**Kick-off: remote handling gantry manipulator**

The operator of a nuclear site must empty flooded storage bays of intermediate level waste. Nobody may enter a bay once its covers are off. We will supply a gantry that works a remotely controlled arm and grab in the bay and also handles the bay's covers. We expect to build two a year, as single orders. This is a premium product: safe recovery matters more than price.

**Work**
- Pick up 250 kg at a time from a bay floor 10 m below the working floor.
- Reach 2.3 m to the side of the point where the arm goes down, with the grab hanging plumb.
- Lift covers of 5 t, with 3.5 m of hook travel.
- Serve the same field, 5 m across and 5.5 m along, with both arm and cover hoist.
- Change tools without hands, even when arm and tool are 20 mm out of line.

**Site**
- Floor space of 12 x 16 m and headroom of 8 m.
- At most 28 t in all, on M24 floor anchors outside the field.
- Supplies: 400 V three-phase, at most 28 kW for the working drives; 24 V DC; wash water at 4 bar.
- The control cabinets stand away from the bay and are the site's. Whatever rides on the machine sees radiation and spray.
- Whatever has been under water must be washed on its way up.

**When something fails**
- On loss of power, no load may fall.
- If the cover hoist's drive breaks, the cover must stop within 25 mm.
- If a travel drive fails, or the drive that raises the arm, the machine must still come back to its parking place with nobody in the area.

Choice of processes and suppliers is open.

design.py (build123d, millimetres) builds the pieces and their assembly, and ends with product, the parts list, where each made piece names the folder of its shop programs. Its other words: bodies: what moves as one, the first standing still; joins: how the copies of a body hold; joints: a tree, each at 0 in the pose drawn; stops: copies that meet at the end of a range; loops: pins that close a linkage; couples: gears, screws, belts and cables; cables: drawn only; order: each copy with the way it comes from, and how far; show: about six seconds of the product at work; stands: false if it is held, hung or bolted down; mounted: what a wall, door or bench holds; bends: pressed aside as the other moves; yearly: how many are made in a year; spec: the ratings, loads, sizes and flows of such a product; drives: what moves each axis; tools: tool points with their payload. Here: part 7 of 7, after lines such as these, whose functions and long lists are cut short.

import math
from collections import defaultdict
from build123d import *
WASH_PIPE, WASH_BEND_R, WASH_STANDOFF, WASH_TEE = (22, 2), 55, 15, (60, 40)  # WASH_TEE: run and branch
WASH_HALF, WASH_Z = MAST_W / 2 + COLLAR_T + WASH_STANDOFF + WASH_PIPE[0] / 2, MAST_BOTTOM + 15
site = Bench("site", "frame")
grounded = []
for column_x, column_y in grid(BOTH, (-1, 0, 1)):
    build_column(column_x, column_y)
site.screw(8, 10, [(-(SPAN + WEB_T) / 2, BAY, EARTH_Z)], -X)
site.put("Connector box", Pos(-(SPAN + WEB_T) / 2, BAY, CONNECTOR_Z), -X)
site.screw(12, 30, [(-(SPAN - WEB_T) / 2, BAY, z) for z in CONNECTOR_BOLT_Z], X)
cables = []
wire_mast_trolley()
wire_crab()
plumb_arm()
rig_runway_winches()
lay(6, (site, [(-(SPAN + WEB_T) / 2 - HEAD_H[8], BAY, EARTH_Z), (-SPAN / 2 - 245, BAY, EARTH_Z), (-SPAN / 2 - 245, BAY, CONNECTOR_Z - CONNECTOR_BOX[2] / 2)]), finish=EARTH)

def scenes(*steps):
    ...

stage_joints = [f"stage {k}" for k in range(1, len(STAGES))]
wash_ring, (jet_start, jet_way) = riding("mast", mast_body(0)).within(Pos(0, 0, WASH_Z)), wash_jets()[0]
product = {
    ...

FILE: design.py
    # Inverters, contactors, valve amplifiers and the safety relay stand in the control cabinets; every cable ends at the connector box.
    # Its stop button and the mast's tilt switch open both channels of that relay, which latches until it is reset. The relay takes the torque off
    # every inverter and the current off every valve: the spring-applied brakes fall in and the load-holding valves shut. The isolator cuts all rails.
    # Rail                  Source                      Load                                            Driver or input        Cable
    # 400 V 3~ 63 A         connector box, main         2 x 2 bridge gearmotors, 2.5 A, 4 A peak        inverter 9.5 A         32 by the runway chain to the bridge box, then 14
    #                                                   2 x 2 trolley gearmotors, 1.5 A, 2.4 A peak     inverter 5.8 A         32, then 18 in the energy chain and 14 over the deck
    #                                                   hoist gearmotor, 6.5 A, 10 A peak               inverter 12.5 A        32, then 16 to the hoist panel and 16 to the motor
    #                                                   their brakes, 0.2 A each                        brake contactors       cores of the motor's cable
    #                                                   power pack, 29 A                                soft starter 45 A      32, then 22 (4 x 10 mm2) in the energy chain
    # 400 V 3~ 16 A         connector box, recovery     chain hoist, 6.5 A; in normal work its brake    inverter 12.5 A in     16 by the runway chain, tow arm and energy chain
    #                                                   is open and it follows the mast with 1 kN       torque control
    #                                                   cover hoist, stand-by                           reversing contactors   16, likewise
    #                                                   6 recovery winches, 0.8 A each                  reversing contactors   12
    #                                                   16 jockey jacks, 0.4 A, 2 at a time             reversing contactors   cores of the travel motor's cable, then 8
    # 24 V DC 16 A          cabinet supply, recovery    their clutches, 1 A, closed only to recover     relays                 cores of the 12
    # 24 V DC 10 A          cabinet supply, by two      10 proportional valves, 1.2 A, 3 at a time      valve amplifiers       21 ways, then 14
    #                       cables of 16 to the 80      6 stage-selection valves, 1.2 A, 1 at a time    outputs 2 A            7 ways, then 14 to the stage valve
    #                       ways of the terminal rail   pump-load, mast-hold and slew-brake valves      a safe output each     6 ways, the board's F2 to F4, then 14
    #                                                   2 cameras, 0.5 A each; the sensors' supply      the board's F1         8 ways with twisted-pair video, then 12 and 8
    #                                                   tilt switch on the mast's head, two contacts    safety relay           4 ways, then 12
    #                                                   draw wire with its two switches; load washer    4-20 mA, inputs        6 ways, then 14 to the stage valve and leads of 6
    #                                                   slew resolver; 4 stroke sensors                 resolver, 4-20 mA      12 ways, then 14 to the reel and 12 to the reeler, then 10
    #                       cabinet supply              cross-travel limits, encoders, distance lasers  inputs, field bus      6, then screened cores of the motor's cable and the 32
    #                                                   the hoist's load pin and rotary limit switch    safety relay           8 and 10 to the hoist panel, then cores of the 16
    # Oil 210 bar 38 l/min  power pack, relief 250 bar  mast up, slew, shoulder, elbow, wrist, tilt,    a section each of      hoses 25, 19 and 32, then 16; slew by its reel;
    #                                                   locks, rotator, jaws, the reeler's tension      the valve bank         rotator and jaws through the coupler's couplings
    # Oil 6 bar 60 l/min    power pack, second pump     mast down; the load washer stops it on landing  the mast's section     hoses 25 and 19
    # Water 4 bar           site main                   wash ring and two nozzles                       site valve             hose 13 by both chains and the tow arm
    # Earth                 connector box               frame, bridges, trolleys, every motor           own M8 bolts           a core in every cable, then leads of 6
    "cables": cables,
    "order": site.steps,
    "show": scenes(
        (2.5, {"mast long travel": 4600, "mast cross travel": -900, "hoist long travel": -1200, "hoist cross travel": -900, "barrel": 2400}),
        (1.5, {"slew": 70, "shoulder": 20, "elbow": 5, "wrist": -10, "tool tilt": -15, "rotator": 90}),
        *((0.15, {stage: 35}) for stage in stage_joints),
        (0.8, {"jaws": 48}),
        *((0.15, {stage: 0}) for stage in reversed(stage_joints)),
        (1.8, {"mast long travel": 3400, "barrel": 0, "slew": -110, "shoulder": 30, "elbow": 2, "wrist": 0, "tool tilt": -32, "rotator": 0}),
        (0.8, {"jaws": 0}),
    ),
    "spec": {"grams": 24000000, "volts": 400, "watts": 28000,
             "flows": [{"of": "water", "bar": 4, "bore": 2.5, "in": wash_ring.point(WASH_HALF + WASH_TEE[1] - 3, 0, 0), "out": wash_ring.point(*(jet_start + jet_way * (WASH_PIPE[0] / 2 - 1)))}]},
    "stands": False,
    "mounted": grounded,
}
